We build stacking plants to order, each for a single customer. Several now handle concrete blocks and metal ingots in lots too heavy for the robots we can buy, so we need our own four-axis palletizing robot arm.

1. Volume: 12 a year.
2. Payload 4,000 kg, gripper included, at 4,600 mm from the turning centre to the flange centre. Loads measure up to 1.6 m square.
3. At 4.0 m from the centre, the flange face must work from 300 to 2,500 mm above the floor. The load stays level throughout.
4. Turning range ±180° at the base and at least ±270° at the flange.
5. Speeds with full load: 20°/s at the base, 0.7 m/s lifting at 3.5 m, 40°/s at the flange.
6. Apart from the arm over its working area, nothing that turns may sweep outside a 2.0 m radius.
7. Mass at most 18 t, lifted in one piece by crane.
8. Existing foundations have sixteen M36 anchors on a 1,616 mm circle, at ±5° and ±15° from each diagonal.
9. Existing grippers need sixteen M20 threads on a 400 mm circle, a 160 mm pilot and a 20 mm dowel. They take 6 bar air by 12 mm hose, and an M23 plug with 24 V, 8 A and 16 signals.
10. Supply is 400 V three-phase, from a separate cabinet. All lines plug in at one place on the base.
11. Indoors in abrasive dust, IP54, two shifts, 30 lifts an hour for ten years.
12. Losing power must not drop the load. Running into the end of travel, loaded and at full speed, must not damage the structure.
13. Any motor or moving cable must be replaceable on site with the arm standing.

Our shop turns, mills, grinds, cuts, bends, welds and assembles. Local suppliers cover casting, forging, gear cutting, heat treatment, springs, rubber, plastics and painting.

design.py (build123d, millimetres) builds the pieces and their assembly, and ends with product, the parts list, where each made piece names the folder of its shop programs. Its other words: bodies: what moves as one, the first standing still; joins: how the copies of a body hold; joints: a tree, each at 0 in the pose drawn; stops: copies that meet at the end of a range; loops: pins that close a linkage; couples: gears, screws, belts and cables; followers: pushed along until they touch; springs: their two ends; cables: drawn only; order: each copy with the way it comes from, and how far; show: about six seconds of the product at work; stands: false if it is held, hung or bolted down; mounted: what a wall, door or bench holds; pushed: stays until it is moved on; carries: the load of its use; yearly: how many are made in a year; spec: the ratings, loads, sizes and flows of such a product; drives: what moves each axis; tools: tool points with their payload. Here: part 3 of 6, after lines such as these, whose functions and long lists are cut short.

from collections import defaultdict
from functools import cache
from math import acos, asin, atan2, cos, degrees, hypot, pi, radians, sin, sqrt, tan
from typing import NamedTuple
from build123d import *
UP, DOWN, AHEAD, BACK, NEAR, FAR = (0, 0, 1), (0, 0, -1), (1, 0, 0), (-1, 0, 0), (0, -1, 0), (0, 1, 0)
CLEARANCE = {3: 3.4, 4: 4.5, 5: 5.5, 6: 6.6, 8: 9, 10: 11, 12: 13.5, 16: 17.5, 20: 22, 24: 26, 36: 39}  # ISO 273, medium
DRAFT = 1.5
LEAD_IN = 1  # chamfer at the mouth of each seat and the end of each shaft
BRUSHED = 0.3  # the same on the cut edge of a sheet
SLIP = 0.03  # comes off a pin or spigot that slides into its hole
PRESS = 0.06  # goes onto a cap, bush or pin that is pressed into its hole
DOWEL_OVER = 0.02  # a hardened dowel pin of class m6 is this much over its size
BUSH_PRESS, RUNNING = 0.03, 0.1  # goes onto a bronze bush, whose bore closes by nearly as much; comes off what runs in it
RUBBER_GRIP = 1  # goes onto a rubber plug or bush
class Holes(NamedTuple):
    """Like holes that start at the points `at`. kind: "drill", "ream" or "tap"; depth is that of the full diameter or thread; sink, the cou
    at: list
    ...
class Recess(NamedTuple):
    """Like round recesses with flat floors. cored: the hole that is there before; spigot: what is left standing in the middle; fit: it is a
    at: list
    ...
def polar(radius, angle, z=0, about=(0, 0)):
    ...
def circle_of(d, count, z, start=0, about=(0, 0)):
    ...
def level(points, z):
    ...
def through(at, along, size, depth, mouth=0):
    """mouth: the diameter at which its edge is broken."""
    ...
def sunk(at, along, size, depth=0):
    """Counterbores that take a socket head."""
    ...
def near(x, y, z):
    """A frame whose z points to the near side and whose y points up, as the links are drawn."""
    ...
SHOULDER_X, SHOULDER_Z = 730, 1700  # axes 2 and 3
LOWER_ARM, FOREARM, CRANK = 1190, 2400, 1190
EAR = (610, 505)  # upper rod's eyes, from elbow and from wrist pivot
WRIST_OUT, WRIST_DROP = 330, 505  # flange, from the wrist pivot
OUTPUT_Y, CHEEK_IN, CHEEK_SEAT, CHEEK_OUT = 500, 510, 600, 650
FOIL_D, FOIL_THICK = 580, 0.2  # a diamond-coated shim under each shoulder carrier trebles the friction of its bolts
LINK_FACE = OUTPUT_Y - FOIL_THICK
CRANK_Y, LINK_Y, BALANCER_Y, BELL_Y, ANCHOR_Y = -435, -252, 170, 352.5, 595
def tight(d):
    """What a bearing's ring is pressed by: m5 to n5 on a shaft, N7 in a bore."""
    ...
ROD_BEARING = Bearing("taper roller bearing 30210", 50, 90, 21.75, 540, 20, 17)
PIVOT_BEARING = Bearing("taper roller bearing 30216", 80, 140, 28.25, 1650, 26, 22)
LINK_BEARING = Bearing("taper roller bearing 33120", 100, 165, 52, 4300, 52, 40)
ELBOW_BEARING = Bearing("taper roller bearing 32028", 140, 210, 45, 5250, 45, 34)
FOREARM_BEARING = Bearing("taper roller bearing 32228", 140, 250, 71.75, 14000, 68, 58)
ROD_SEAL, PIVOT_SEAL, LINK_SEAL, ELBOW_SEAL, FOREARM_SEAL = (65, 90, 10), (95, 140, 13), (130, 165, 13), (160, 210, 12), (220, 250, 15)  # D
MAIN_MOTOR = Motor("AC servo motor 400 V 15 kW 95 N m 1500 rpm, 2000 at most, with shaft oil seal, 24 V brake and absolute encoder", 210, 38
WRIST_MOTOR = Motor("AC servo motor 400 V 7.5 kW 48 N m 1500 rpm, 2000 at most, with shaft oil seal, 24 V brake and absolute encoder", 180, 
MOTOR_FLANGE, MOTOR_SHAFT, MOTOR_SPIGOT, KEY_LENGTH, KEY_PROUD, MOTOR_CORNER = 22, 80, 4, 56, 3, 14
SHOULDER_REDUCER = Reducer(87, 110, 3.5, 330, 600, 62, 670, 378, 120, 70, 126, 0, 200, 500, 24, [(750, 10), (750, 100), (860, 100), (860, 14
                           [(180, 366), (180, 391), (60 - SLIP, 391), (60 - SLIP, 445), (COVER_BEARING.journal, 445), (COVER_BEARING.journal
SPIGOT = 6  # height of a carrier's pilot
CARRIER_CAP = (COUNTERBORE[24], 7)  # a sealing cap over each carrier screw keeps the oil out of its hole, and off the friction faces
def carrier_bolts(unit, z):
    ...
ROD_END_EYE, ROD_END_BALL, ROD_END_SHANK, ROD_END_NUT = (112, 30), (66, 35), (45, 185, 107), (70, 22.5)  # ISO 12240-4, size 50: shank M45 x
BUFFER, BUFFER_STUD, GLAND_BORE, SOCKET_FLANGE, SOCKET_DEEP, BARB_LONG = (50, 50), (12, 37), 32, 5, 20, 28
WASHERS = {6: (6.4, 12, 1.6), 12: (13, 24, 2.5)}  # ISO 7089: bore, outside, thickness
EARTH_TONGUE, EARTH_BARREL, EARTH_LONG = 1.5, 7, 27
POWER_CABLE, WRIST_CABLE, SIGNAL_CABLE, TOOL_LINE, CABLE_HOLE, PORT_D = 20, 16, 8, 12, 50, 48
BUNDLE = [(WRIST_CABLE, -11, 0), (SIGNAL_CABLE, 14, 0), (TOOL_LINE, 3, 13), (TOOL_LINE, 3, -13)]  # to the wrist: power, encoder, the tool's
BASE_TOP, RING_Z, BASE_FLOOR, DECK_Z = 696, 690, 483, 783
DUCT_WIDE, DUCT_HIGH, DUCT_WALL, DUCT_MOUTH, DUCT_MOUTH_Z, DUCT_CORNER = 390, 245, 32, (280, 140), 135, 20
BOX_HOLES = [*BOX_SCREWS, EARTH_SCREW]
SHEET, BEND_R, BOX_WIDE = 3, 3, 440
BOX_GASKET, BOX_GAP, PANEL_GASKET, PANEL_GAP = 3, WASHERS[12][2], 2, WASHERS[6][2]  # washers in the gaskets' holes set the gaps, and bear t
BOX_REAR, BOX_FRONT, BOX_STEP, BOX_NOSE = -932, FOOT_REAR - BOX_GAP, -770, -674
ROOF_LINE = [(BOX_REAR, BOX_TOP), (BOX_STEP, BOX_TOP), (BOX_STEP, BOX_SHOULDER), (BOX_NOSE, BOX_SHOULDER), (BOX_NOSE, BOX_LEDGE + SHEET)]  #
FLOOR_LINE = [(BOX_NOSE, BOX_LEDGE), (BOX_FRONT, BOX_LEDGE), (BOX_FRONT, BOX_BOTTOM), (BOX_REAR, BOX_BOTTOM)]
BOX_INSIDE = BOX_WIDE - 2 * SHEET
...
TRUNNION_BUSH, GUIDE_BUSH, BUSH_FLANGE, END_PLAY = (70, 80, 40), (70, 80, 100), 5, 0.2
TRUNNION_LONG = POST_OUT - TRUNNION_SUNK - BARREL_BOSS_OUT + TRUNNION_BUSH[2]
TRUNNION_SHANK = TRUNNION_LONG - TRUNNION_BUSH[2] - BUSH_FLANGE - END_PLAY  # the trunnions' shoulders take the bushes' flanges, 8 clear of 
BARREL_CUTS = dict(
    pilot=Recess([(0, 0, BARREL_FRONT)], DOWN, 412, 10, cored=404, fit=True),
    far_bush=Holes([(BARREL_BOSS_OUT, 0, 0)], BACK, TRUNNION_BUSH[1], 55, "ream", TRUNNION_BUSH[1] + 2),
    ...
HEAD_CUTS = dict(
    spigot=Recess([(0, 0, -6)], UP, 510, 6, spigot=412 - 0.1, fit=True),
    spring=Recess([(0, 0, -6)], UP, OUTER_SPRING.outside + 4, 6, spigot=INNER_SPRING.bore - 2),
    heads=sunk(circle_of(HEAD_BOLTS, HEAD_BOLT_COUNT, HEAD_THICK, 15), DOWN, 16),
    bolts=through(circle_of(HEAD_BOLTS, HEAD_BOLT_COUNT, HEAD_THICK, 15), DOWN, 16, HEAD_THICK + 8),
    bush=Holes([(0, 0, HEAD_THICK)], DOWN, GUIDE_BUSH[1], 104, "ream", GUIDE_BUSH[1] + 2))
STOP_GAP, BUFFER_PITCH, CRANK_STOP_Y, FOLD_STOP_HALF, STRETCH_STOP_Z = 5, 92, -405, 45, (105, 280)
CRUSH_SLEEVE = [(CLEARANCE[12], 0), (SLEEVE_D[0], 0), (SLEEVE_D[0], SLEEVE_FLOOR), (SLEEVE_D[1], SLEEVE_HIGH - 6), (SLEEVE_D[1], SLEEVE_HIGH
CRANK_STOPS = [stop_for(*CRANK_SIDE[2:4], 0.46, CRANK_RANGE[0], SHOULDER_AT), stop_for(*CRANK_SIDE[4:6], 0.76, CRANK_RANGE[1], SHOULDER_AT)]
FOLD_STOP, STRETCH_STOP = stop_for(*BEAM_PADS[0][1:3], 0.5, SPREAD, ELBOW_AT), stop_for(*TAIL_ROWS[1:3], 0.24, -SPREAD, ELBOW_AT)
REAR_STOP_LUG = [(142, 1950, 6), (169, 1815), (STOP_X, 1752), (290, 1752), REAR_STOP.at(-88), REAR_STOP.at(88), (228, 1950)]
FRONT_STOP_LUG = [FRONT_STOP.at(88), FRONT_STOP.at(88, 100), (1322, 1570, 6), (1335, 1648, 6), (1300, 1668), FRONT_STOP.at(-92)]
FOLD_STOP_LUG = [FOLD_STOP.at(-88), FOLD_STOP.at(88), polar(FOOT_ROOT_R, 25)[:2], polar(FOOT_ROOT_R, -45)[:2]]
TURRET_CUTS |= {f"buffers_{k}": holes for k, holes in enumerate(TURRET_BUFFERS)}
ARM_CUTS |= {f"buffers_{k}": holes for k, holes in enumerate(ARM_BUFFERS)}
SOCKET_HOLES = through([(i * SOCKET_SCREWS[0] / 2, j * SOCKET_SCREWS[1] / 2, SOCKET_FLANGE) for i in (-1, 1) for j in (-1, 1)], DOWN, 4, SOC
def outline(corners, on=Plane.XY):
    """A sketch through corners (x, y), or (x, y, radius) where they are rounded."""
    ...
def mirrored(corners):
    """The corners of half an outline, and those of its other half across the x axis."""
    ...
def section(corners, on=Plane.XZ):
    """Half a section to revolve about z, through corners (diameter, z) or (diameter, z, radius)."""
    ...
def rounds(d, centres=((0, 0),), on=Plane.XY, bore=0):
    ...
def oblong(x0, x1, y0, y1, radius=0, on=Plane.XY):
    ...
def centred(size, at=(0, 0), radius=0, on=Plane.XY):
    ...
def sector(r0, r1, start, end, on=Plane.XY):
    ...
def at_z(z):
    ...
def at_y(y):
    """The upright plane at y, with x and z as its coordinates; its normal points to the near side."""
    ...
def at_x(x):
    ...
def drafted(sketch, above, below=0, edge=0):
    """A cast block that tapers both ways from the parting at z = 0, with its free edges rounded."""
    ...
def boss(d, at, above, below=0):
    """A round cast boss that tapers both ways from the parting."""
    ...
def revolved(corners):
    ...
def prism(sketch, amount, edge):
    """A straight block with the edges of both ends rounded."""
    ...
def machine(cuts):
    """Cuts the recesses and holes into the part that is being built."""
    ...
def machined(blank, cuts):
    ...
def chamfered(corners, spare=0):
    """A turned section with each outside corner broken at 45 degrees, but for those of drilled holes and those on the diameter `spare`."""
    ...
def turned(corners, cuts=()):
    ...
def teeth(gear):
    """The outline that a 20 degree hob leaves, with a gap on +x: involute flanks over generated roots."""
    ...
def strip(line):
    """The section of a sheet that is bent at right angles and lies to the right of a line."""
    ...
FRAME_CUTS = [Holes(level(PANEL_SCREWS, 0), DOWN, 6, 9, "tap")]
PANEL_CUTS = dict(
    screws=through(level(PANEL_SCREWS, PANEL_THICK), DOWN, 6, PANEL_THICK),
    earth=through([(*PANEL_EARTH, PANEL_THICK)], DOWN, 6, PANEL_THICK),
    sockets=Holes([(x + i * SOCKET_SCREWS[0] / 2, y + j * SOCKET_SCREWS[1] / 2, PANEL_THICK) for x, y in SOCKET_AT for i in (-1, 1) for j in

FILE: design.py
def make_box_floor():
    with BuildPart() as floor:
        extrude(strip(FLOOR_LINE), BOX_INSIDE / 2, both=True)
        extrude(centred(DUCT_MOUTH, (0, DUCT_MOUTH_Z), DUCT_CORNER, at_x(BOX_FRONT)), -SHEET, mode=Mode.SUBTRACT)
        extrude(rounds(CLEARANCE[10], BOX_HOLES, at_x(BOX_FRONT)), -SHEET, mode=Mode.SUBTRACT)
    return floor.part


def box_side_outline():
    return outline([(x, z, BEND_R) for x, z in ROOF_LINE[:-1] + FLOOR_LINE])


def make_box_side():
    with BuildPart() as side:
        extrude(box_side_outline(), SHEET)
        chamfer(side.faces().filter_by(Axis.Z).edges(), BRUSHED)
    return side.part


def box_frame_outline():
    with BuildSketch() as sketch:
        Rectangle(BOX_INSIDE, FRAME_HIGH)
        RectangleRounded(BOX_INSIDE - 2 * FRAME_RIM, FRAME_HIGH - 2 * FRAME_RIM, 10, mode=Mode.SUBTRACT)
    return sketch.sketch


def make_box_frame():
    with BuildPart() as frame:
        extrude(box_frame_outline(), -FRAME_THICK)
        machine(FRAME_CUTS)
    return frame.part


def panel_outline():
    with BuildSketch() as sketch:
        RectangleRounded(BOX_INSIDE - 4, FRAME_HIGH - 4, 6)
        with Locations(*SOCKET_AT):
            RectangleRounded(*SOCKET_CUT, 3, mode=Mode.SUBTRACT)
        add(rounds(BULKHEAD_HOLE, BULKHEAD_AT), mode=Mode.SUBTRACT)
    return sketch.sketch


def make_connector_panel():
    with BuildPart() as panel:
        extrude(panel_outline(), PANEL_THICK)
        machine(PANEL_CUTS)
    return panel.part


def cable_holes(place):
    """A hole for each cable of the harness, which the rubber grips."""
    return [rounds(cable_d(*which) - RUBBER_GRIP / 2, [place(*which)]) for which in HARNESS]


def slit(start, end):
    run = Vector(end[:2]) - Vector(start[:2])
    return Pos(start[:2]) * Rot(0, 0, degrees(atan2(run.Y, run.X))) * oblong(0, run.length, -PLUG_SLIT / 2, PLUG_SLIT / 2)


def make_duct_plug():
    """Closes the duct's mouth and grips the cables, so that no pull or twist reaches their contacts. Inside the base they hang in a bend with 250 to spare."""
    with BuildPart() as plug:
        with BuildSketch():
            add(centred([size + RUBBER_GRIP for size in DUCT_MOUTH], (0, DUCT_MOUTH_Z), DUCT_CORNER + RUBBER_GRIP / 2))
            add(cable_holes(cable_entry), mode=Mode.SUBTRACT)
            add([slit((y, z), (y, DUCT_MOUTH_Z + DUCT_MOUTH[1])) for y, z in dict(sorted((cable_entry(*which) for which in HARNESS), reverse=True)).items()], mode=Mode.SUBTRACT)
        extrude(amount=TUBE_PLUG)
    return plug.part


def make_box_gasket():
    with BuildPart() as gasket:
        with BuildSketch():
            add(oblong(-187, 187, 20, 232, 8))
            add([rounds(WASHERS[12][1] + 0.5, BOX_HOLES), centred(DUCT_MOUTH, (0, DUCT_MOUTH_Z), DUCT_CORNER)], mode=Mode.SUBTRACT)
        extrude(amount=BOX_GASKET)
    return gasket.part


def make_panel_gasket():
    with BuildPart() as gasket:
        extrude(box_frame_outline(), PANEL_GASKET)
        extrude(rounds(WASHERS[6][1] + 0.5, PANEL_SCREWS), PANEL_GASKET, mode=Mode.SUBTRACT)
    return gasket.part


def make_hood_gasket():
    with BuildPart() as gasket:
        with BuildSketch():
            RectangleRounded(*HOOD[:2], 6)
            RectangleRounded(HOOD[0] - 2 * HOOD_GASKET_WIDE, HOOD[1] - 2 * HOOD_GASKET_WIDE, 3, mode=Mode.SUBTRACT)
        extrude(amount=HOOD_GASKET)
    return gasket.part


def make_board_hood():
    """Guards the brake release buttons; it stands on its ears, and its wall presses the gasket."""
    with BuildPart() as hood:
        extrude(centred(HOOD[:2], radius=6), HOOD[2])
        fillet(hood.faces().sort_by(Axis.Z)[-1].edges(), 4)
        extrude(centred((HOOD[0], HOOD[1] + 2 * HOOD_FOOT), radius=6), HOOD_EAR)
        extrude(centred((HOOD[0] - 2 * HOOD_WALL, HOOD[1] - 2 * HOOD_WALL), radius=3), HOOD[2] - HOOD_WALL, mode=Mode.SUBTRACT)
        extrude(centred((HOOD[0], HOOD[1] + 4)), HOOD_GAP, mode=Mode.SUBTRACT)
        extrude(rounds(HOOD_HOLE, HOOD_SCREWS), HOOD_EAR, mode=Mode.SUBTRACT)
    return hood.part


def make_brake_board():
    with BuildPart() as board:
        extrude(centred(BOARD), BOARD_THICK)
        extrude(rounds(3.2, BOARD_SCREWS + CELL_HOLDER_SCREWS), BOARD_THICK, mode=Mode.SUBTRACT)
    return board.part


# ================================================================ turret
@cache
def heel(centre, outward, z):
    """A section of the run-out at a cheek's foot, from the centre of its rounded corner; z: where it lies level."""
    wall, toe, top, bottom = HEEL_CORNER, HEEL_CORNER + HEEL_R + 4, z + HEEL_R + 12, RIM_TOP - 8
    plane = Plane(Vector(centre), x_dir=outward, z_dir=Vector(outward).cross(Vector(UP)))
    return outline([(wall - 7, bottom), (toe + z - bottom - 8, bottom), (toe, z), (wall, z, HEEL_R), (wall, top), (wall - 7, top)], plane)


def cast_turret():
    """Poured in printed sand, so its walls need no draft."""
    shoulder = (SHOULDER_X, SHOULDER_Z)
    with BuildPart() as bowl_room:
        extrude(outline(BOWL_ROOM, Plane.XZ), CHEEK_IN, both=True)
        revolve(section(BOWL_ROOM_FLARE), Axis.Z, mode=Mode.INTERSECT)
        with BuildPart():
            extrude(rounds(BOWL_D - 2 * BOWL_WALL, on=at_z(RIM_TOP)), 95)
            extrude(oblong(0, BOWL_D, -CHEEK_IN, CHEEK_IN, on=at_z(RIM_TOP)), 95, mode=Mode.INTERSECT)
    with BuildPart() as cores:
        with BuildSketch(at_z(DECK[0][1])):
            SlotCenterPoint(*CHEEK_CORE, CHEEK_CORE_WIDE)
        extrude(amount=CHEEK_CORE_DEEP)
        fillet(cores.faces().sort_by(Axis.Z)[-1].edges(), 15)
        mirror(about=Plane.XZ)
    with BuildPart() as turret:
        # the bowl, which flares out to both cheeks
        extrude(outline(BOWL_SIDE, Plane.XZ), CHEEK_OUT, both=True)
        revolve(section(BOWL_FLARE), Axis.Z, mode=Mode.INTERSECT)
        revolve(section([(0, RIM_TOP), (BOWL_D, RIM_TOP), (BOWL_D, BOWL_TOP), (0, BOWL_TOP)]), Axis.Z)
        split(bisect_by=at_x(CHEEK_REAR))
        add(bowl_room.part, mode=Mode.SUBTRACT)
        for way, frame in ((-1, NEAR_DRIVE), (1, FAR_DRIVE)):
            outward = (0, way, 0)
            extrude(outline(CHEEK_WEB, at_y(way * CHEEK_IN)), CHEEK_OUT - CHEEK_IN, dir=outward)
            extrude(rounds(CHEEK_D, [shoulder], at_y(way * CHEEK_IN)), CHEEK_OUT - CHEEK_IN, dir=outward)
            corner = Vector(CHEEK_REAR + HEEL_CORNER, way * (CHEEK_IN + HEEL_CORNER))
            extrude(centred((HEEL_CORNER + 1,) * 2, tuple(corner - Vector(1, way) * (HEEL_CORNER + 1) / 2)) - rounds(2 * HEEL_CORNER, [tuple(corner)]), SHOULDER_Z + 50, mode=Mode.SUBTRACT)
            inner, rear = heel(corner, (0, -way, 0), DECK_TOP - 2), heel(corner, BACK, DECK_TOP - 2)
            extrude(inner, HEEL_END - corner.X, dir=AHEAD)
            revolve(inner, Axis(corner, (0, 0, -way)), 90)
            loft([rear, *[heel((corner.X, way * y), BACK, z) for y, z in HEEL_FALL]], ruled=True)
            for start, end, high in RIM_PADS:
                extrude(sector(CHEEK_RECESS_D / 2, CHEEK_D / 2, start, end, at_y(way * CHEEK_OUT).shift_origin((SHOULDER_X, way * CHEEK_OUT, SHOULDER_Z))), high, dir=outward)
            extrude(oblong(*BOWL_DISH, at_y(way * CHEEK_IN)), BOWL_DISH_DEEP, dir=outward, mode=Mode.SUBTRACT)
            extrude(outline(CHEEK_POCKET, at_y(way * (CHEEK_SEAT - 8))), 100, dir=outward, mode=Mode.SUBTRACT)
            extrude(rounds(CHEEK_RECESS_D, [shoulder], at_y(way * (CHEEK_SEAT - 8))), 100, dir=outward, mode=Mode.SUBTRACT)
            extrude(rounds(CHEEK_SEAT_D, [shoulder], at_y(way * (CHEEK_SEAT - 8))), 8, dir=outward)
            extrude(centred(HOIST_PAD, (HOIST_X, way * HOIST_Y), on=at_z(HOIST_Z)), 20, mode=Mode.SUBTRACT)
            add(frame * revolved([(0, 0), (756, 0), (756, SEAT_Z - 38), (742, SEAT_Z - 30), (742, SEAT_Z), (0, SEAT_Z)]), mode=Mode.SUBTRACT)
        for lug in (REAR_STOP_LUG, FRONT_STOP_LUG):
            extrude(outline(lug, at_y(STOP_Y)), CHEEK_SEAT - 10 - STOP_Y, dir=FAR)
        for stop in CRANK_STOPS:
            extrude(outline(stop.block(90, 70, 100), at_y(CRANK_STOP_Y)) & rounds(CHEEK_D - 4, [shoulder], at_y(CRANK_STOP_Y)), CHEEK_IN + CRANK_STOP_Y)
        # walls and posts that carry the rod's anchor and the balancer
        extrude(outline(FAR_WALL, at_y(CHEEK_IN)), FAR_WALL_OUT - CHEEK_IN, dir=FAR)
        extrude(outline(FAR_RECESS, at_y(CHEEK_IN)), FAR_RECESS_DEEP, dir=FAR, mode=Mode.SUBTRACT)
        extrude(oblong(*ANCHOR_PAD, 10, at_y(FAR_WALL_OUT)), ANCHOR_Y - ANCHOR_LAP - FAR_WALL_OUT, dir=FAR)
        revolve(section(REAR_WALL, Plane.XZ.rotated((0, 0, REAR_WALL_FROM))), Axis.Z, REAR_WALL_SWEEP)
        extrude(outline(NEAR_POST, at_y(BALANCER_Y - POST_IN)), POST_OUT - POST_IN)
        extrude(outline(FAR_POST, at_y(BALANCER_Y + POST_IN)), POST_OUT - POST_IN, dir=FAR)
        extrude(outline(POST_FOOT, at_y(BALANCER_Y - POST_OUT)), 35)
        # deck, skirt and gussets
        revolve(section(DECK), Axis.Z)
        add(cores.part, mode=Mode.SUBTRACT)
        extrude(rounds(POST_CORE_D, [POST_CORE], at_z(DECK_Z)), POST_CORE_DEEP, mode=Mode.SUBTRACT)
        for k in range(1, GUSSETS):
            if k != GUSSETS // 2:
                extrude(outline(GUSSET, Plane.XZ.rotated((0, 0, 360 * k / GUSSETS))), GUSSET_THICK / 2, both=True)
        extrude(outline(mirrored(STRIKER), at_z(FRONT_LUG[3])), DECK_Z - FRONT_LUG[3])
        for x0, x1, half, bottom in (REAR_LUG, FRONT_LUG_RIB):
            extrude(oblong(x0, x1, -half, half, 4, at_z(bottom)), DECK_Z - bottom)
    return turret.part


def make_turret():
    return machined(cast_turret(), TURRET_CUTS)


def case_outline(inset=0):
    with BuildSketch() as sketch:
        for x, radius in CASE_LOBES:
            with Locations((x, 0)):
                Circle(radius - inset)
        fillet(sketch.vertices().filter_by(lambda corner: abs(corner.Y) > 1), 20 if inset else 30)
    return sketch.sketch


@cache
def cast_gear_pan():
    with BuildPart() as pan:
        extrude(case_outline(), -PAN_DEEP - PAN_FLOOR)
        extrude(rounds(PAN_NECK), PAN_SEAT - CASE_Z - SPIGOT)
        extrude(rounds(COLUMN_D, [(MOTOR_R, 0)]), COLUMN_BOTTOM)
        extrude(rounds(IDLER_BOSS_D, [(IDLER_R, 0)]), IDLER_BOSS_BOTTOM)
        extrude(case_outline(PAN_WALL), -PAN_DEEP, mode=Mode.SUBTRACT)
        extrude(rounds(70, [(IDLER_R, 0)], at_z(-PAN_DEEP)), 2)
        extrude(rounds(PAN_HOLE), -120, mode=Mode.SUBTRACT)
    return pan.part


def make_gear_pan():
    return machined(cast_gear_pan(), PAN_CUTS)


@cache
def cast_motor_pedestal():
    motor = [(MOTOR_R, 0)]
    with BuildPart() as lid:
        extrude(case_outline(), LID_THICK)
        extrude(rounds(LID_NECK), LID_NECK_HIGH)
        extrude(rounds(IDLER_BOSS_D, [(IDLER_R, 0)]), IDLER_BOSS_TOP)
        for angle in (0, 60, 120, 180, 240, 300):
            extrude(outline([(LID_NECK / 2 - 5, 10), (MOTOR_R - 60 if angle == 0 else 340, 10), (MOTOR_R - 60 if angle == 0 else 340, 18), (LID_NECK / 2 - 5, 22)], Plane.XZ.rotated((0, 0, angle))), 8, both=True)
        extrude(rounds(COLUMN_D, motor), COLLAR_Z)
        add(Pos(MOTOR_R, 0) * revolved([(0, COLLAR_Z), (COLLAR_D - 4, COLLAR_Z, 14), (COLLAR_D - 4, PEDESTAL_Z - 5), (0, PEDESTAL_Z - 5)]))
        extrude(centred((PEDESTAL_PLATE, PEDESTAL_PLATE), motor[0], 14, at_z(PEDESTAL_Z)), -PEDESTAL_THICK)
        for z0, z1 in ((0, 45), (75, PEDESTAL_Z)):  # a web is left in the column until it is bored
            extrude(rounds(COLUMN_BORE - 8, motor, at_z(z0)), z1 - z0, mode=Mode.SUBTRACT)
    return lid.part


def make_motor_pedestal():
    return machined(cast_motor_pedestal(), PEDESTAL_CUTS)


def make_cable_tube():
    return turned(TUBE_SHAPE, [TUBE_HOLES])


def make_tube_guard():
    return revolved(TUBE_GUARD)


def make_tube_plug():
    """Closes the tube's top and grips the cables, which twist below it."""
    with BuildPart() as plug:
        with BuildSketch():
            Circle((TUBE_D + RUBBER_GRIP) / 2 - TUBE_WALL)
            add(cable_holes(cable_lane), mode=Mode.SUBTRACT)
            add([slit(polar(LANES[1], angle), polar(TUBE_D / 2, angle)) for angle in CABLE_AZIMUTHS.values()], mode=Mode.SUBTRACT)
            add([slit(BUNDLE[0][1:], (TUBE_D / 2, 0)), *[slit(BUNDLE[0][1:], line[1:]) for line in BUNDLE[2:]]], mode=Mode.SUBTRACT)
        extrude(amount=TUBE_PLUG)
    return plug.part


@cache
def cast_shoulder_cover():
    """Oil stands inside the inner wall; the motors' cables run dry between the two walls."""
    with BuildPart() as cover:
        revolve(section(COVER_SHAPE), Axis.Z)
        for seat, angle in zip(MOTOR_SEATS, MOTOR_ANGLES):
            add(Pos(seat[0], seat[1], COVER_DOME - 5) * Rot(0, 0, angle) * drafted(centred((COVER_PAD, COVER_PAD), radius=16), COVER_PAD_Z - COVER_DOME + 5))
        add(Pos(0, 0, COVER_TOP - 5) * drafted(centred((COVER_LID[0] + 4, COVER_LID[1] + 4), radius=10), COVER_PAD_Z - COVER_TOP + 5))
        revolve(section([(0, TOP_IN), (0, DOME_IN - 15), (562, DOME_IN - 15), (560, DOME_IN), (556, TOP_IN)]), Axis.Z, mode=Mode.SUBTRACT)
        for angle in (DRAIN_ANGLE, 90):
            extrude(outline(DRAIN_RIB, Plane.XZ.rotated((0, 0, angle))), 18, both=True)
    return cover.part


def make_shoulder_cover():
    return machined(cast_shoulder_cover(), COVER_CUTS)


def lid_screws(screws):
    return Holes(level(screws, LID_SHEET), DOWN, CLEARANCE[6], LID_SHEET, sink=13.4)


def lid(size, screws):
    with BuildPart() as plate:
        extrude(centred(size, radius=LID_CORNER), LID_SHEET)
        machine([lid_screws(screws)])
    return plate.part


def make_cover_lid():
    return lid(COVER_LID, COVER_LID_SCREWS)

def make_forearm_lid():
    return lid(FOREARM_LID, FOREARM_LID_SCREWS)


# ================================================================ gears
def keyway_top(motor):
    return motor.shaft / 2 + KEY_PROUD + KEYWAY_PLAY


def keyway_run_out(corners, motor):
    """A hole through the hub's wall at the end of a blind keyway, into which the tool and its chips run out."""
    hub = corners[1][0]
    return [Holes([(hub / 2, 0, KEYWAY_END)], BACK, motor.key + 2, (hub - motor.shaft) / 2 + 3)]


def toothed(corners, gear):
    """A turned section with teeth on its largest diameter."""
    with BuildPart() as part:
        extrude(teeth(gear), gear.z1 - gear.z0, dir=UP)
        extrude(rounds(gear.root - 1, on=at_z(gear.z0)), gear.z1 - gear.z0, mode=Mode.SUBTRACT)
        revolve(section([(gear.root - 0.5 if d == gear.tip else d, z) for d, z in chamfered(corners, gear.tip)]), Axis.Z)
    return part.part


def pinion(corners, gear, motor, keyway_end):
    """z = 0 is the motor's flange; the keyway lies on +x."""
    with BuildPart() as part:
        add(toothed(corners, gear))
        extrude(oblong(0, keyway_top(motor), -motor.key / 2, motor.key / 2), keyway_end, mode=Mode.SUBTRACT)
    return part.part


def make_turret_pinion():
    return machined(pinion(TURRET_PINION_SHAPE, TURRET_PINION, MAIN_MOTOR, KEYWAY_END), keyway_run_out(TURRET_PINION_SHAPE, MAIN_MOTOR))


def make_shoulder_pinion():
    return pinion(SHOULDER_PINION_SHAPE, SHOULDER_PINION, MAIN_MOTOR, SHOULDER_PINION.z0)


def make_wrist_pinion():
    return machined(pinion(WRIST_PINION_SHAPE, WRIST_PINION, WRIST_MOTOR, KEYWAY_END), keyway_run_out(WRIST_PINION_SHAPE, WRIST_MOTOR))


def wheel_cuts(gear, hub):
    bore, bolt_circle, count, size = hub
    bolts = circle_of(bolt_circle, count, gear.z1)
    web = (gear.root - bolt_circle) / 2
    return dict(bore=Recess([(0, 0, 0)], UP, bore, gear.z1, fit=True), heads=sunk(bolts, DOWN, size), bolts=through(bolts, DOWN, size, gear.z1 + 2),
                lightening=Holes(circle_of(bolt_circle + web, count, gear.z1, 180 / count), DOWN, min(2 * round(0.2 * web), 60), gear.z1))


def wheel(gear, hub):
    with BuildPart() as part:
        extrude(teeth(gear), gear.z1, dir=UP)
        machine(wheel_cuts(gear, hub))
    return part.part


def make_turret_wheel():
    return wheel(TURRET_WHEEL, TURRET_HUB)


def make_shoulder_wheel():
    return wheel(SHOULDER_WHEEL, SHOULDER_HUB)


def make_wrist_wheel():
    return wheel(WRIST_WHEEL, WRIST_HUB)


def make_idler():
    return toothed(IDLER_SHAPE, IDLER)


def make_idler_pin():
    return turned(IDLER_PIN)


def make_pinion_washer():
    return turned(PINION_WASHER)


def make_pinion_cap():
    return turned(PINION_CAP)


# ================================================================ arm
@cache
def cast_lower_arm():
    """A box that narrows to a ridge between the cheeks of the elbow's fork; poured in printed sand."""
    elbow = [(0, LOWER_ARM)]
    lug_angle = degrees(atan2(LUG[1], LUG[0]))
    ear = [polar(LUG_D / 2, lug_angle + 65, 0, LUG)[:2], polar(FOOT_ROOT_R, lug_angle + 35)[:2], polar(FOOT_ROOT_R, lug_angle - 35)[:2], polar(LUG_D / 2, lug_angle - 65, 0, LUG)[:2]]
    with BuildPart() as arm:
        extrude(outline(ARM_SIDE), ARM_HALF, both=True)
        fillet(arm.edges().filter_by(lambda edge: abs(edge.center().Z) > ARM_HALF - 1 and 10 < edge.center().Y < 1115), ARM_EDGE)
        extrude(outline(ARM_FORK), ARM_SLOT, both=True, mode=Mode.SUBTRACT)
        add(prism(rounds(ARM_BOSS_D, elbow, at_z(ARM_SLOT)), ARM_BOSS_OUT - ARM_SLOT, 5))
        add(prism(rounds(ARM_FAR_BOSS_D, elbow, at_z(-ARM_HALF - 4)), ARM_HALF + 4 - ARM_SLOT, 5))
        for x, y, z in ARM_HOISTS:
            extrude(centred((2 * ARM_HOIST_FLAT, ARM_HOIST_FLAT), (x, z), on=at_y(y)), 5, dir=FAR, mode=Mode.SUBTRACT)
        add(prism(outline(ARM_PAD, at_z(ARM_HALF - 10)), 40, 6))
        extrude(oblong(*ARM_PAD_STEP, on=at_z(ARM_HALF + 15)), 20, mode=Mode.SUBTRACT)
        extrude(oblong(*ARM_REAR_PAD, on=at_z(-ARM_SLOT)), ARM_SLOT + ARM_EDGE - ARM_HALF)
        extrude(outline(ARM_NOTCH, at_y(ARM_NOTCH_Y[0])), ARM_NOTCH_Y[1] - ARM_NOTCH_Y[0], dir=FAR, mode=Mode.SUBTRACT)
        for deep, mode in ((30, Mode.ADD), (-10, Mode.SUBTRACT)):
            extrude(outline(STRETCH_STOP.block(42, 48, deep), at_z(STRETCH_STOP_Z[0])), STRETCH_STOP_Z[1] - STRETCH_STOP_Z[0], dir=UP, mode=mode)
        # the foot, which bolts to the far reducer
        extrude(rounds(FOOT_BARREL_D, on=at_z(ARM_BOSS_OUT - 5)), 5 - ARM_BOSS_OUT - OUTPUT_Y + 10)
        extrude(rounds(STUB_FLANGE + 16, on=at_z(ARM_BOSS_OUT)), -5)
        extrude(rounds(FOOT_FLANGE_D, on=at_z(-LINK_FACE)), FOOT_FLANGE_THICK)
        extrude(outline(TONGUE, at_z(TONGUE_Z[0])), TONGUE_Z[1] - TONGUE_Z[0])
        extrude(outline(FOLD_STOP_LUG), FOLD_STOP_HALF, both=True)
        extrude(sector(FOOT_ROOT_R, FOOT_BARREL_D / 2 + 2, lug_angle - 24, lug_angle + 24, at_z(-BALANCER_Y)), LUG_IN + 1, both=True)
        for z in (LUG_IN, -LUG_OUT):
            extrude(outline(ear, at_z(z - BALANCER_Y)), LUG_OUT - LUG_IN)
            extrude(rounds(LUG_D, [LUG], at_z(z - BALANCER_Y)), LUG_OUT - LUG_IN)
        extrude(rounds(FOOT_ROOM_D, on=at_z(FOOT_FLANGE_THICK - LINK_FACE)), LINK_FACE - FOOT_FLANGE_THICK + ARM_HALF - 5, mode=Mode.SUBTRACT)
        extrude(outline(ARM_ROOM), ARM_ROOM_HALF, both=True, mode=Mode.SUBTRACT)
        extrude(rounds(ARM_CUTS["pilot"].cored), OUTPUT_Y, both=True, mode=Mode.SUBTRACT)
        for cable_way in (FOOT_WAY, SLOPE_WAY):
            extrude(rounds(CABLE_HOLE, on=Plane(cable_way).offset(1)), -50, mode=Mode.SUBTRACT)
    return arm.part


def make_lower_arm():
    return machined(cast_lower_arm(), ARM_CUTS)


STUB_CUTS = dict(heads=sunk(circle_of(STUB_SCREWS, STUB_SCREW_COUNT, 28), DOWN, 12), screws=through(circle_of(STUB_SCREWS, STUB_SCREW_COUNT, 28), DOWN, 12, 30))


def make_crank_shaft():
    """The stub in the lower arm's foot on which the crank runs."""
    return turned(STUB_SHAPE, STUB_CUTS)


@cache
def cast_crank():
    with BuildPart() as crank:
        add(drafted(outline(CRANK_SIDE), CRANK_HALF, CRANK_HALF, 6))
        add(drafted(outline(CRANK_WEB), 0, CRANK_WEB_DEEP, 6))
        add(boss(CRANK_HUB_D, (0, 0), CRANK_OUT, CRANK_HALF))
        add(boss(CRANK_BOSS_D, (-CRANK, 0), 0, CRANK_BOSS))
        add(drafted(outline(CRANK_PAD), WEIGHT_SEAT))
        extrude(rounds(CRANK_CUTS["pilot"].cored), CRANK_OUT, both=True, mode=Mode.SUBTRACT)
    return crank.part


def make_crank():
    return machined(cast_crank(), CRANK_CUTS)


@cache
def cast_counterweight():
    with BuildPart() as weight:
        extrude(outline(WEIGHT_SIDE), WEIGHT_WIDE)
        extrude(outline(WEIGHT_NOSE, Plane.XZ), 300, both=True, mode=Mode.SUBTRACT)
        top = weight.faces().sort_by(Axis.Z)[-1]
        chamfer(top.edges().filter_by(lambda edge: edge.center().X < WEIGHT_NOSE[2][0] - 5), WEIGHT_CHAMFER)
        for x, z, d, high in WEIGHT_BOSSES:
            extrude(rounds(d, [(x, z)], at_y(high)), 20)
        extrude(rounds(WEIGHT_CORE_D, WEIGHT_CORES), WEIGHT_CORE_DEEP, mode=Mode.SUBTRACT)
    return weight.part


def make_counterweight():
    return machined(cast_counterweight(), WEIGHT_CUTS)


@cache
def cast_drive_link():
    with BuildPart() as link:
        add(drafted(outline(LINK_SIDE), LINK_HALF, LINK_HALF, 6))
        for eye, y in ((CRANK_EYE, 0), (LINK_EYE, LOWER_ARM)):
            add(boss(eye.d, (0, y), eye.half, eye.half))
    return link.part


def make_drive_link():
    return machined(cast_drive_link(), LINK_CUTS)


@cache
def cast_rear_rod():
    with BuildPart() as rod:
        add(drafted(outline(REAR_ROD_SIDE), ROD_HALF, ROD_HALF, 8))
        add(boss(*REAR_ROD_BOSS))
        for y in (0, LOWER_ARM):
            add(boss(ROD_EYE_D, (0, y), ROD_EYE_WIDE / 2, ROD_EYE_WIDE / 2))
    return rod.part


def make_rear_rod():
    return machined(cast_rear_rod(), REAR_ROD_CUTS)


@cache
def cast_upper_rod():
    with BuildPart() as rod:
        add(drafted(outline(UPPER_ROD_SIDE), ROD_HALF, ROD_HALF, 7))
        add(Pos(0, 0, ROD_HALF) * drafted(outline(UPPER_ROD_FLUTE), 0, FLUTE_DEEP, 6), mode=Mode.SUBTRACT)
        for x in (0, FOREARM):
            add(boss(ROD_EYE_D, (x, 0), ROD_EYE_WIDE / 2, ROD_EYE_WIDE / 2))
    return rod.part


def make_upper_rod():
    return machined(cast_upper_rod(), UPPER_ROD_CUTS)


@cache
def cast_bell_crank():
    with BuildPart() as bell:
        add(drafted(outline(BELL_SIDE), BELL_HALF, BELL_HALF, 7))
        add(boss(BELL_HUB_D, (0, 0), BELL_FACE, BELL_HUB_FAR))
        for eye, side in BELL_RIBS:
            add(boss(ROD_EYE_D, eye, BELL_FACE, BELL_FACE))
            with BuildPart():
                add(drafted(outline(side), BELL_FACE, BELL_FACE))
                add(Pos(*eye) * revolved(BELL_BLEND), mode=Mode.INTERSECT)
        extrude(rounds(ELBOW_SHOULDER), BELL_HUB_FAR, both=True, mode=Mode.SUBTRACT)
    return bell.part


def make_bell_crank():
    return machined(cast_bell_crank(), BELL_CUTS)


@cache
def cast_rod_anchor():
    with BuildPart() as anchor:
        add(drafted(outline(ANCHOR_SIDE), ANCHOR_HALF, ANCHOR_HALF))
        add(boss(ANCHOR_BOSS_D, (0, 0), ANCHOR_BOSS, ANCHOR_HALF))
        add(drafted(outline(ANCHOR_FACE), ANCHOR_LAP))
    return anchor.part


def make_rod_anchor():
    return machined(cast_rod_anchor(), ANCHOR_CUTS)


@cache
def cast_forearm_tail():
    """The forearm's rear half: elbow hub, and a box that swings out to a fork for the drive link; poured in printed sand."""
    def rows(table, radius):
        return [oblong(bottom, top, far_side, near_side, radius, at_x(x)) for x, bottom, top, far_side, near_side in table]

    with BuildPart() as tail:
        loft(rows(TAIL_ROWS, FOREARM_EDGE), ruled=True)
        extrude(rounds(TAIL_BOSS_D, [(-CRANK, 0)], at_z(-LINK_Y)), TAIL_FORK.half, both=True)
        extrude(outline([(-CRANK + 50, -100), (-CRANK + 100, -82, 60), (-1060, -80), (-1060, 105), (-CRANK + 85, 100, 80), (-CRANK + 30, 108)], at_z(-LINK_Y)), TAIL_FORK.half, both=True)
        extrude(oblong(*TAIL_PAD, on=at_z(TAIL_PAD_Z[0])), TAIL_PAD_Z[1] - TAIL_PAD_Z[0])
        extrude(outline(JOINT_NOTCH), JOINT_HALF, both=True, mode=Mode.SUBTRACT)
        extrude(oblong(*BULGE, 6, at_z(BULGE_Z)), 80)
        loft(rows(TAIL_ROOM, 12), ruled=True, mode=Mode.SUBTRACT)
        extrude(oblong(*BULGE_ROOM, 5, at_z(BULGE_Z + BULGE_WALL)), 110, mode=Mode.SUBTRACT)
        extrude(rounds(CABLE_HOLE, on=Plane(TAIL_WAY)), -30, mode=Mode.SUBTRACT)
        extrude(outline([(x - CRANK, *rest) for x, *rest in TAIL_GAP], at_z(-LINK_Y)), TAIL_FORK.slot, both=True, mode=Mode.SUBTRACT)
        extrude(rounds(ELBOW_HUB_D), ELBOW_HUB_HALF, both=True)
        extrude(rounds(ELBOW_EYE.shoulder), ELBOW_HUB_HALF, both=True, mode=Mode.SUBTRACT)
        extrude(centred(WINDOW, WINDOW_AT, 12, at_z(JOINT_HALF)), -110, mode=Mode.SUBTRACT)
    return tail.part


def make_forearm_tail():
    return machined(cast_forearm_tail(), TAIL_CUTS)


def beam_section(x, bottom, top, half):
    """Top and bottom fall away from the parting by the draft."""
    fall = half * tan(radians(DRAFT))
    return outline([(bottom, 0), (bottom + fall, -half, FOREARM_EDGE), (top - fall, -half, FOREARM_EDGE), (top, 0), (top - fall, half, FOREARM_EDGE), (bottom + fall, half, FOREARM_EDGE)], at_x(x))


@cache
def cast_forearm_beam():
    with BuildPart() as beam:
        loft([beam_section(*row) for row in BEAM_ROWS], ruled=True)
        extrude(oblong(JOINT_BOTTOM, JOINT_TOP, -JOINT_HALF, JOINT_HALF, FOREARM_EDGE, at_x(JOINT_X)), FLANGE_X - JOINT_X)
        fillet(beam.faces().filter_by(Plane.YZ).sort_by_distance((FLANGE_X, JOINT_TOP, 0))[0].inner_wires()[0].edges(), BEAM_ROOT_R)
        add(prism(rounds(BEAM_PIP[0], [(BEAM_PIP[1], 0)], at_y(BEAM_PIP[2] + 20)), 20, 5))
        add(boss(BEAM_EYE.d, (FOREARM, 0), BEAM_EYE.half, BEAM_EYE.half))
        extrude(oblong(*FLANGE_TAB), BEAM_PAD_HALF, both=True)
        for pad in BEAM_PADS:
            add(drafted(outline(pad), BEAM_PAD_HALF, BEAM_PAD_HALF))
        loft([oblong(bottom, top, -half, half, 12, at_x(x)) for x, bottom, top, half in BEAM_ROOM], ruled=True, mode=Mode.SUBTRACT)
        extrude(rounds(CABLE_HOLE, [BEAM_EXIT]), -JOINT_HALF, mode=Mode.SUBTRACT)
    return beam.part


def make_forearm_beam():
    return machined(cast_forearm_beam(), BEAM_CUTS)


@cache
def cast_wrist():
    """Poured in printed sand."""
    x0, x1, bottom, top = WRIST_PLATE
    axis_4 = [(WRIST_OUT, 0)]
    with BuildPart() as rib:
        extrude(outline(WRIST_RIB, Plane.XZ), WRIST_SIDE, both=True)
        extrude(outline(WRIST_RIB_SIDE, at_x(500)), 250, mode=Mode.INTERSECT)
    with BuildPart() as blend:
        add(near(0, -WRIST_SIDE, 0) * revolved(WRIST_BLEND))
        extrude(outline(WRIST_CHEEK, at_y(-WRIST_SIDE)), WRIST_HALF - WRIST_SIDE, mode=Mode.INTERSECT)
    with BuildPart() as wrist:
        extrude(outline([(x0, -WRIST_SIDE), (x1, -WRIST_SIDE, 25), (x1, WRIST_SIDE, 25), (x0, WRIST_SIDE)], at_z(bottom)), top - bottom)
        extrude(rounds(HOUSING_D, axis_4, at_z(bottom)), HOUSING_BOTTOM - bottom)
        extrude(oblong(*WRIST_LUG[:2], -WRIST_SIDE, -250, on=at_z(bottom)), WRIST_LUG[2] - bottom)
        extrude(outline(WRIST_CHEEK, at_y(-WRIST_CHEEK_IN)), WRIST_SIDE - WRIST_CHEEK_IN)
        extrude(outline(WRIST_BACK, at_y(WRIST_WALL[1])), WRIST_WALL[1] - WRIST_WALL[0])
        add([rib.part, blend.part])
        for y in (-WRIST_SLOT, WRIST_HALF):
            add(prism(rounds(WRIST_BOSS_D, on=at_y(y)), WRIST_HALF - WRIST_SLOT, 3))
        extrude(rounds(EAR_D, [EAR], at_y(EAR_Y[1])), EAR_Y[1] - EAR_Y[0])
        extrude(rounds(NECK_D, [WRIST_MOTOR_AT], at_z(top)), WRIST_MOTOR_Z - NECK_PLATE - top)
        extrude(centred((WRIST_MOTOR.side, WRIST_MOTOR.side), WRIST_MOTOR_AT, 14, at_z(WRIST_MOTOR_Z)), -NECK_PLATE)
        chamber = [(0, HOUSING_BOTTOM), (392, HOUSING_BOTTOM), (392, -370), (408, -362), (408, CHAMBER_TOP, 20), (110, CHAMBER_TOP), (106, CHAMBER_TOP - 4), (0, CHAMBER_TOP - 4)]
        add(Pos(WRIST_OUT, 0) * revolved(chamber), mode=Mode.SUBTRACT)
    return wrist.part


def make_wrist():
    return machined(cast_wrist(), WRIST_CUTS)

def make_outlet_plate():
    with BuildPart() as plate:
        with BuildSketch():
            RectangleRounded(*OUTLET, LID_CORNER)
            add([rounds(CLEARANCE[6], OUTLET_SCREWS), rounds(BULKHEAD_HOLE, OUTLET_HOLES)], mode=Mode.SUBTRACT)
        extrude(amount=OUTLET_THICK)
    return plate.part


def make_tool_flange():
    with BuildPart() as flange:
        extrude(rounds(FLANGE_D), FLANGE_THICK)
        chamfer(flange.edges().filter_by(GeomType.CIRCLE), LEAD_IN)
        machine(FLANGE_CUTS)
    return flange.part


# ================================================================ pins, sleeves and caps; z = 0 is the underside of a pin's head
def pin_shape(head, *steps):
    """head: its diameter and thickness; steps: the diameter of each, and how far under the head it ends."""
    starts = [0, *(end for _, end in steps)]
    return [(0, head[1]), head, (head[0], 0), *(corner for (d, end), start in zip(steps, starts) for corner in ((d, -start), (d, -end))), (0, -starts[-1])]


def sleeve_shape(bore, d, long):
    return [(bore, 0), (d - SLIP, 0), (d - SLIP, long), (bore, long)]


def spacer_shape(bearing, d, between):
    """between: the seats' floors. It is ground to the length that gives its own pair of bearings their preload; a dummy pin centres it until the real one pushes that out."""
    long = between + 2 * bearing.recess
    return [(bearing.bore + 0.2, 0), (d, 0), (d, long), (bearing.bore + 0.2, long)]


def countersunk(at, thick):
    return Holes(at, DOWN, CLEARANCE[12], thick + 1, sink=PLATE_SINK)


def plate_holes(z):
    return Holes(circle_of(ELBOW_SCREWS, 4, z, 45), UP, 16, 36, "tap")


def fork_pin_shape(fork):
    """Its thick end lies in the near cheek and carries the seal."""
    long = fork.eye.stack + fork.half - fork.sunk - PIN_GAP
    return pin_shape((fork.bore - SLIP, fork.half - fork.eye.stack), (fork.eye.bearing.bore - SLIP, long)), [Holes(circle_of(CUP_SCREWS, 3, -long), UP, 12, 26, "tap")]


def cup_shape(fork):
    """A screw in its middle thread jacks it off the pin."""
    long, bore = fork.half - fork.sunk - fork.eye.stack, fork.eye.bearing.bore
    corners = [*pin_shape((fork.flange, CUP_FLOOR), (fork.bore - SLIP, long))[:-1], (bore, -long), (bore, 0), (0, 0)]
    return corners, [countersunk(circle_of(CUP_SCREWS, 3, CUP_FLOOR), CUP_FLOOR), countersunk(circle_of(fork.screw_circle, 4, CUP_FLOOR, 45), CUP_FLOOR),
                     Holes([(0, 0, CUP_FLOOR)], DOWN, 16, CUP_FLOOR + 4, "tap")]


ROD_PIN_LONG, CRANK_TRACK = ROD_GRIP + ROD_STACK - PIN_GAP, LINK_Y - CRANK_Y - CRANK_SEAT - CRANK_EYE.stack
CRANK_PIN_LONG = CRANK_TRACK + 2 * CRANK_EYE.stack - PIN_GAP
ELBOW_NEAR, BELL_IN, BELL_OUT = ARM_BOSS_OUT - ELBOW_HEAD[1], BELL_Y - BELL_FACE + ELBOW_SEAT - ELBOW_BEARING.width, BELL_Y + BELL_HUB_FAR - ELBOW_SEAT + ELBOW_BEARING.width
ELBOW_SHAFT_LONG = ELBOW_NEAR + BELL_OUT - PIN_GAP
# Each turned piece: its section, and the holes that follow. The taper bearings' inner rings slide on and are clamped by their faces, with a spacer between them.
ROD_PIN = (pin_shape(ROD_HEAD, (ROD_SEAL[0] + PRESS, ROD_GRIP), (ROD_SEAL[0] - RUNNING, ROD_GRIP + ROD_TRACK), (ROD_BEARING.bore - SLIP, ROD_PIN_LONG)),
           [Holes([(0, 0, -ROD_PIN_LONG)], UP, 16, 34, "tap")])
CRANK_PIN = ([(0, CRANK_HALF + CRANK_SEAT), (CRANK_PIN_END, CRANK_HALF + CRANK_SEAT), (CRANK_PIN_END, CRANK_SHANK[1]), (CRANK_SHANK[0] + CRANK_SHRINK, CRANK_SHANK[1]),
              *pin_shape((CRANK_SHANK[0] + CRANK_SHRINK, 0), CRANK_FLANGE, (ELBOW_SEAL[0] - SLIP, CRANK_TRACK), (ELBOW_BEARING.bore - SLIP, CRANK_PIN_LONG))[2:]],
             [sunk(level(CRANK_PIN_SCREWS, -CRANK_FLANGE[1]), UP, 20, 21), through(level(CRANK_PIN_SCREWS, -CRANK_FLANGE[1]), UP, 20, CRANK_FLANGE[1] + 2), plate_holes(-CRANK_PIN_LONG)])
TAIL_PIN, TAIL_SLEEVE, WRIST_PIN, WRIST_SLEEVE = fork_pin_shape(TAIL_FORK), cup_shape(TAIL_FORK), fork_pin_shape(WRIST_FORK), cup_shape(WRIST_FORK)
ELBOW_SHAFT = pin_shape(ELBOW_HEAD, (ELBOW_BEARING.bore - SLIP, ELBOW_SHAFT_LONG)), [plate_holes(-ELBOW_SHAFT_LONG)]
BALANCER_PIN = (pin_shape(LUG_HEAD, (LUG_BORES[0] - SLIP, LUG_OUT - 2 - ROD_END_BALL[1] / 2), (LUG_PIN + tight(LUG_PIN), LUG_OUT + LUG_IN - 12), (LUG_BORES[1] - SLIP, 2 * LUG_OUT - 2)),
                [through(circle_of(LUG_SCREWS, 2, LUG_HEAD[1], 110), DOWN, 8, LUG_HEAD[1] + 1)])
TRUNNION_PIN = (pin_shape((TRUNNION_FLANGE, TRUNNION_THICK), (TRUNNION_D - SLIP, TRUNNION_SHANK), (TRUNNION_BUSH[0] - RUNNING, TRUNNION_LONG)),
                [countersunk(circle_of(TRUNNION_SCREWS, 4, TRUNNION_THICK, 45), TRUNNION_THICK)])
ELBOW_PLATE = ([(0, 0), (ELBOW_SEAL[0] - SLIP, 0), (ELBOW_SEAL[0] - SLIP, ELBOW_END), (0, ELBOW_END)],
               [sunk(circle_of(ELBOW_SCREWS, 4, ELBOW_END, 45), DOWN, 16, 16), through(circle_of(ELBOW_SCREWS, 4, ELBOW_END, 45), DOWN, 16, ELBOW_END + 2)])
ELBOW_SLEEVE = sleeve_shape(ELBOW_BEARING.bore + 0.1, ELBOW_SEAL[0], ELBOW_NEAR - ELBOW_STACK)  # faced at assembly, so that the shaft's head and the collar both touch the fork
BELL_SLEEVE = [(ELBOW_BEARING.bore + 0.1, ELBOW_STACK), (ELBOW_SEAL[0] - SLIP, ELBOW_STACK), (ELBOW_SEAL[0] - SLIP, ARM_HALF), (ELBOW_COLLAR[0], ARM_HALF), (ELBOW_COLLAR[0], ARM_HALF + ELBOW_COLLAR[1]),
               (ELBOW_SEAL[0] - SLIP, ARM_HALF + ELBOW_COLLAR[1]), (ELBOW_SEAL[0] - SLIP, BELL_IN), (ELBOW_BEARING.bore + 0.1, BELL_IN)]
ROD_SPACER = spacer_shape(ROD_BEARING, 60, ROD_EYE_WIDE - sum(ROD_SEATS))
LINK_SPACER, PIVOT_SPACER = spacer_shape(LINK_BEARING, 112, LINK_EYE.between), spacer_shape(PIVOT_BEARING, 94, BEAM_EYE.between)
CRANK_SPACER, ELBOW_SPACER = [spacer_shape(eye.bearing, 156, eye.between) for eye in (CRANK_EYE, ELBOW_EYE)]  # the short one also fits the bell crank
SEAL_RING = [(FOREARM_BEARING.bore + 0.1, ELBOW_EYE.stack), (184, ELBOW_EYE.stack), (184, ELBOW_EYE.stack + 3), (FOREARM_SEAL[0] - SLIP, ELBOW_EYE.stack + 3),
             (FOREARM_SEAL[0] - SLIP, ELBOW_STACK), (FOREARM_BEARING.bore + 0.1, ELBOW_STACK)]  # the elbow's seals run on it; it is clamped with the inner rings


def make_rod_spacer():
    return turned(ROD_SPACER)


def make_link_spacer():
    return turned(LINK_SPACER)


def make_pivot_spacer():
    return turned(PIVOT_SPACER)


def make_crank_spacer():
    return turned(CRANK_SPACER)


def make_elbow_spacer():
    return turned(ELBOW_SPACER)


def make_seal_ring():
    return turned(SEAL_RING)


def make_rod_pin():
    return turned(*ROD_PIN)


def make_crush_sleeve():
    return turned(CRUSH_SLEEVE)


def make_rod_washer():
    return turned(ROD_WASHER)


def make_rod_cap():
    with BuildPart() as cap:
        add(turned(ROD_CAP))
        for floor, z, wide in ROD_CAP_GROOVES:
            flank = [(floor, wide / 2), (ROD_CAP_SPIGOT - 2 * GROOVE_BREAK, wide / 2), (ROD_CAP_SPIGOT, wide / 2 + GROOVE_BREAK)]
            revolve(section([(d, z - half) for d, half in flank] + [(d, z + half) for d, half in flank[::-1]]), Axis.Z, mode=Mode.SUBTRACT)
    return cap.part


def make_crank_pin():
    return turned(*CRANK_PIN)


def make_tail_pin():
    return turned(*TAIL_PIN)


def make_tail_sleeve():
    return turned(*TAIL_SLEEVE)


def make_wrist_pin():
    return turned(*WRIST_PIN)


def make_wrist_sleeve():
    return turned(*WRIST_SLEEVE)


def make_elbow_shaft():
    return turned(*ELBOW_SHAFT)


def make_elbow_sleeve():
    return turned(ELBOW_SLEEVE)


def make_bell_sleeve():
    return turned(BELL_SLEEVE)


def make_elbow_plate():
    return turned(*ELBOW_PLATE)


def make_trunnion():
    return turned(*TRUNNION_PIN)


def make_balancer_pin():
    return turned(*BALANCER_PIN)


# ================================================================ balancer
@cache
def cast_balancer_barrel():
    with BuildPart() as barrel:
        revolve(section(BARREL), Axis.Z)
        for way in (1, -1):
            extrude(rounds(BARREL_BOSS_D, on=at_x(way * BARREL_BOSS_OUT)), -way * 37)
    return barrel.part


def make_balancer_barrel():
    return machined(cast_balancer_barrel(), BARREL_CUTS)


@cache
def cast_balancer_head():
    return revolved(HEAD_SHAPE)


def make_balancer_head():
    return machined(cast_balancer_head(), HEAD_CUTS)


PISTON_CUTS = dict(
    inner_spring=Recess([(0, 0, PISTON_HIGH)], DOWN, PISTON_D + 8, PISTON_STEP, spigot=INNER_SPRING.bore - 4),
    outer_spring=Recess([(0, 0, PISTON_HIGH - PISTON_STEP)], DOWN, PISTON_D + 8, PISTON_STEP, spigot=OUTER_SPRING.bore - 2),
    rod=Recess([(0, 0, PISTON_HIGH)], DOWN, PISTON_ROD_D, 2 * PISTON_STEP, fit=True),
    vents=Holes(circle_of(160, 4, 0), UP, 24, PISTON_HIGH + 1),
    screw=through([(0, 0, 0)], UP, 24, PISTON_THICK + 2))
PISTON_ROD_LONG = LUG_REACH - ROD_END_LONG - PISTON_Z
PISTON_ROD_CUTS = [Holes([(0, 0, 0)], UP, 24, 52, "tap"), Holes([(0, 0, PISTON_ROD_LONG)], DOWN, ROD_END_SHANK[0], 76, "tap")]


def make_balancer_piston():
    with BuildPart() as piston:
        extrude(rounds(PISTON_D), PISTON_HIGH)
        machine(PISTON_CUTS)
    return piston.part


def make_balancer_rod():
    with BuildPart() as rod:
        extrude(rounds(PISTON_ROD_D - RUNNING), PISTON_ROD_LONG)
        machine(PISTON_ROD_CUTS)
    return rod.part


def coil(size):
    with BuildPart() as spring:
        extrude(rounds(size.outside, bore=size.bore), size.fitted)
    return spring.part


def make_balancer_spring():
    return coil(OUTER_SPRING)


def make_inner_balancer_spring():
    return coil(INNER_SPRING)


# ================================================================ bought: fasteners and fittings
SOCKET_KEY = {4: 3, 6: 5, 8: 6, 10: 8, 12: 10, 16: 14, 20: 17, 24: 19}


def hexagon(across, on=Plane.XY):
    return outline([polar(across / sqrt(3), 60 * k)[:2] for k in range(6)], on)


def shank(d, length):
    return [(d, 0.6 - length), (d - 1.2, -length), (0, -length)]


def socketed(corners, key, deep):
    with BuildPart() as screw:
        revolve(section(corners), Axis.Z)
        extrude(hexagon(key, at_z(corners[0][1])), -deep, mode=Mode.SUBTRACT)
    return screw.part


def make_cap_screw(d, length):
    head = 1.5 * d + (d <= 10)
    return socketed([(0, d), (head - 0.2 * d, d), (head, 0.9 * d), (head, 0), (d, 0), *shank(d, length)], SOCKET_KEY[d], 0.55 * d)


def make_countersunk_screw(d, length):
    return socketed([(0, 0), (2.24 * d, 0), (d, -0.62 * d), *shank(d, length)], 2 * d / 3, 0.44 * d)


def make_set_screw(d, length):
    return socketed([(0, 0), (d, 0), *shank(d, length)], d / 2, 0.9 * d)


def make_pan_screw(d, length):
    head, high = {3: (5.6, 2.4)}[d]
    return revolved([(0, high), (head, high, high / 2), (head, 0), (d, 0), *shank(d, length)])


def make_dowel(d, length):
    return revolved([(0, 0), (0.8 * d, 0), (d, 0.1 * d), (d, length - 0.1 * d), (0.8 * d, length), (0, length)])


def make_diamond_pin(d, length, head):
    """Its upper half is ground to the diameter `head`, and relieved to two lands, on +y and -y."""
    half, land = d / 2, d / 6
    with BuildPart() as pin:
        add(make_dowel(d, length))
        with BuildSketch(at_z(length / 2)):
            Rectangle(2 * d, 2 * d)
            add(outline(mirrored([(0.8 * half, land / 2), (land, half), (-land, half), (-0.8 * half, land / 2)])) & rounds(head), mode=Mode.SUBTRACT)
        extrude(amount=length, mode=Mode.SUBTRACT)
    return pin.part


def make_pull_dowel():
    d, length = CASE_DOWEL
    return machined(make_dowel(d + DOWEL_OVER, length), [Holes([(0, 0, length)], DOWN, 16, 24, "tap")])


def make_washer(bore, outside, thick):
    return revolved([(bore, 0), (outside, 0), (outside, thick), (bore, thick)])


def make_nut(d, across, high):
    with BuildPart() as nut:
        extrude(hexagon(across), high)
        extrude(rounds(d), high, mode=Mode.SUBTRACT)
    return nut.part


def make_earth_lug(d):
    """Its barrel points to +x."""
    half = 0.65 * d + 2
    with BuildPart() as lug:
        extrude(oblong(-half, 16, -half, half, 4), EARTH_TONGUE)
        extrude(rounds(EARTH_BARREL, [(0, EARTH_BARREL / 2 + 0.1)], at_x(14)), EARTH_LONG - 14)
        extrude(rounds(d + 0.5), EARTH_TONGUE, mode=Mode.SUBTRACT)
    return lug.part


def make_friction_shim():
    with BuildPart() as shim:
        with BuildSketch():
            add(rounds(FOIL_D, bore=SHOULDER_REDUCER.pilot + 0.2))
            add(rounds(CLEARANCE[SHOULDER_REDUCER.bolt], carrier_bolts(SHOULDER_REDUCER, 0)), mode=Mode.SUBTRACT)
        extrude(amount=-FOIL_THICK)
    return shim.part


def make_oil_plug():
    return socketed([(0, 0), (12, 0), *shank(12, 10)], 6, 5)


def make_hose_barb():
    with BuildPart() as barb:
        revolve(section([(6, BARB_LONG), (8, BARB_LONG), (9, BARB_LONG - 5), (9, 6), (12, 6), *shank(12, 10)[:2], (6, -10)]), Axis.Z)
        extrude(hexagon(17), 6)
        extrude(rounds(6), 6, mode=Mode.SUBTRACT)
    return barb.part


def make_grease_nipple():
    with BuildPart() as nipple:
        revolve(section([(0, 12), (4.5, 12), (6.5, 10), (5, 7.5), (5, 5), (10, 5), *shank(10, 6)]), Axis.Z)
        extrude(hexagon(11, at_z(1)), 4)
    return nipple.part


def make_standoff():
    with BuildPart() as standoff:
        extrude(hexagon(5.5), STANDOFF)
        extrude(rounds(3), -6)
        extrude(rounds(3, on=at_z(STANDOFF)), -7, mode=Mode.SUBTRACT)
    return standoff.part


def make_cable_gland():
    with BuildPart() as gland:
        extrude(hexagon(46), 7)
        revolve(section([(0, -9), (40, -9), (40, 0), (44, 7), (44, 24, 5), (0, 24)]), Axis.Z)
        extrude(rounds(GLAND_BORE), 30, both=True, mode=Mode.SUBTRACT)
    return gland.part


def make_grommet():
    return revolved([(24, 3), (40, 3, 1), (40, 0), (GROMMET_HOLE, 0), (GROMMET_HOLE, -SHEET), (40, -SHEET), (40, -SHEET - 3, 1), (24, -SHEET - 3)])


def make_cable_bush(lines):
    """Slit, so that it goes over cables that are drawn in already."""
    with BuildPart() as bush:
        revolve(section([(0, 3), (CABLE_HOLE + 8, 3, 1), (CABLE_HOLE + 8, 0), (CABLE_HOLE + RUBBER_GRIP, 0), (CABLE_HOLE + RUBBER_GRIP, -20), (CABLE_HOLE - 3, -22), (0, -22)]), Axis.Z)
        for d, x, y in lines:
            extrude(rounds(d, [(x, y)]), 25, both=True, mode=Mode.SUBTRACT)
    return bush.part


def make_port_plug():
    return revolved([(0, 0), (PORT_D + RUBBER_GRIP, 0), (PORT_D + RUBBER_GRIP, -12), (PORT_D - 3, -14), (0, -14)])


def make_carrier_cap():
    d, high = CARRIER_CAP[0] + RUBBER_GRIP / 4, CARRIER_CAP[1]
    return revolved([(0, 0), (d, 0), (d, 1 - high), (d - 1, -high), (d - 5, -high), (d - 5, -2), (0, -2)])


def make_elbow_plug():
    stem = ELBOW_LOCK_WAY[0] + RUBBER_GRIP / 2
    return revolved([(0, 6), (24, 6, 5), (24, 0), (stem, 0), (stem, -10), (stem - 2, -12), (0, -12)])


def make_buffer():
    return revolved([(0, BUFFER[1]), (BUFFER[0] - 6, BUFFER[1], 4), (BUFFER[0], 0), (BUFFER_STUD[0], 0), *shank(*BUFFER_STUD)])


def make_panel_socket():
    """A bulkhead housing of size 24B with its keyed insert."""
    with BuildPart() as socket:
        extrude(centred((45, 140), radius=4), SOCKET_FLANGE)
        extrude(centred((43, 120), radius=6), 28)
        extrude(centred((SOCKET_CUT[0] - 2, SOCKET_CUT[1] - 2), radius=3), -SOCKET_DEEP)
        extrude(centred((35, 112), radius=3, on=at_z(12)), 16, mode=Mode.SUBTRACT)
        extrude(centred((27, 104), radius=2, on=at_z(12)), 14)
        extrude(rounds(4, [(x, y) for x in (-6, 6) for y in range(-44, 45, 8)], at_z(26)), -10, mode=Mode.SUBTRACT)
        extrude(centred((4, 12), (13.5, 30), on=at_z(26)), -14, mode=Mode.SUBTRACT)
        machine([SOCKET_HOLES])
    return socket.part


def junction_gland(line, k, hood):
    """The face on which a gland stands, with z along its cable: on the hood's top, or on the housing's front end."""
    step = JUNCTION_PITCH * (k - 1)
    return Plane((step, HOOD_ROWS[line], JUNCTION_BODY[2] + JUNCTION_HOOD[2])) if hood else Plane((JUNCTION_BODY[0] / 2, step, JUNCTION_ROWS[line]), z_dir=AHEAD)


def junction_glands(hood):
    return [prism(rounds(d + 8, on=junction_gland(line, k, hood).offset(-3)), JUNCTION_GLAND + 3, 2) for line, d in enumerate((POWER_CABLE, SIGNAL_CABLE)) for k in range(len(MOTOR_ANGLES))]
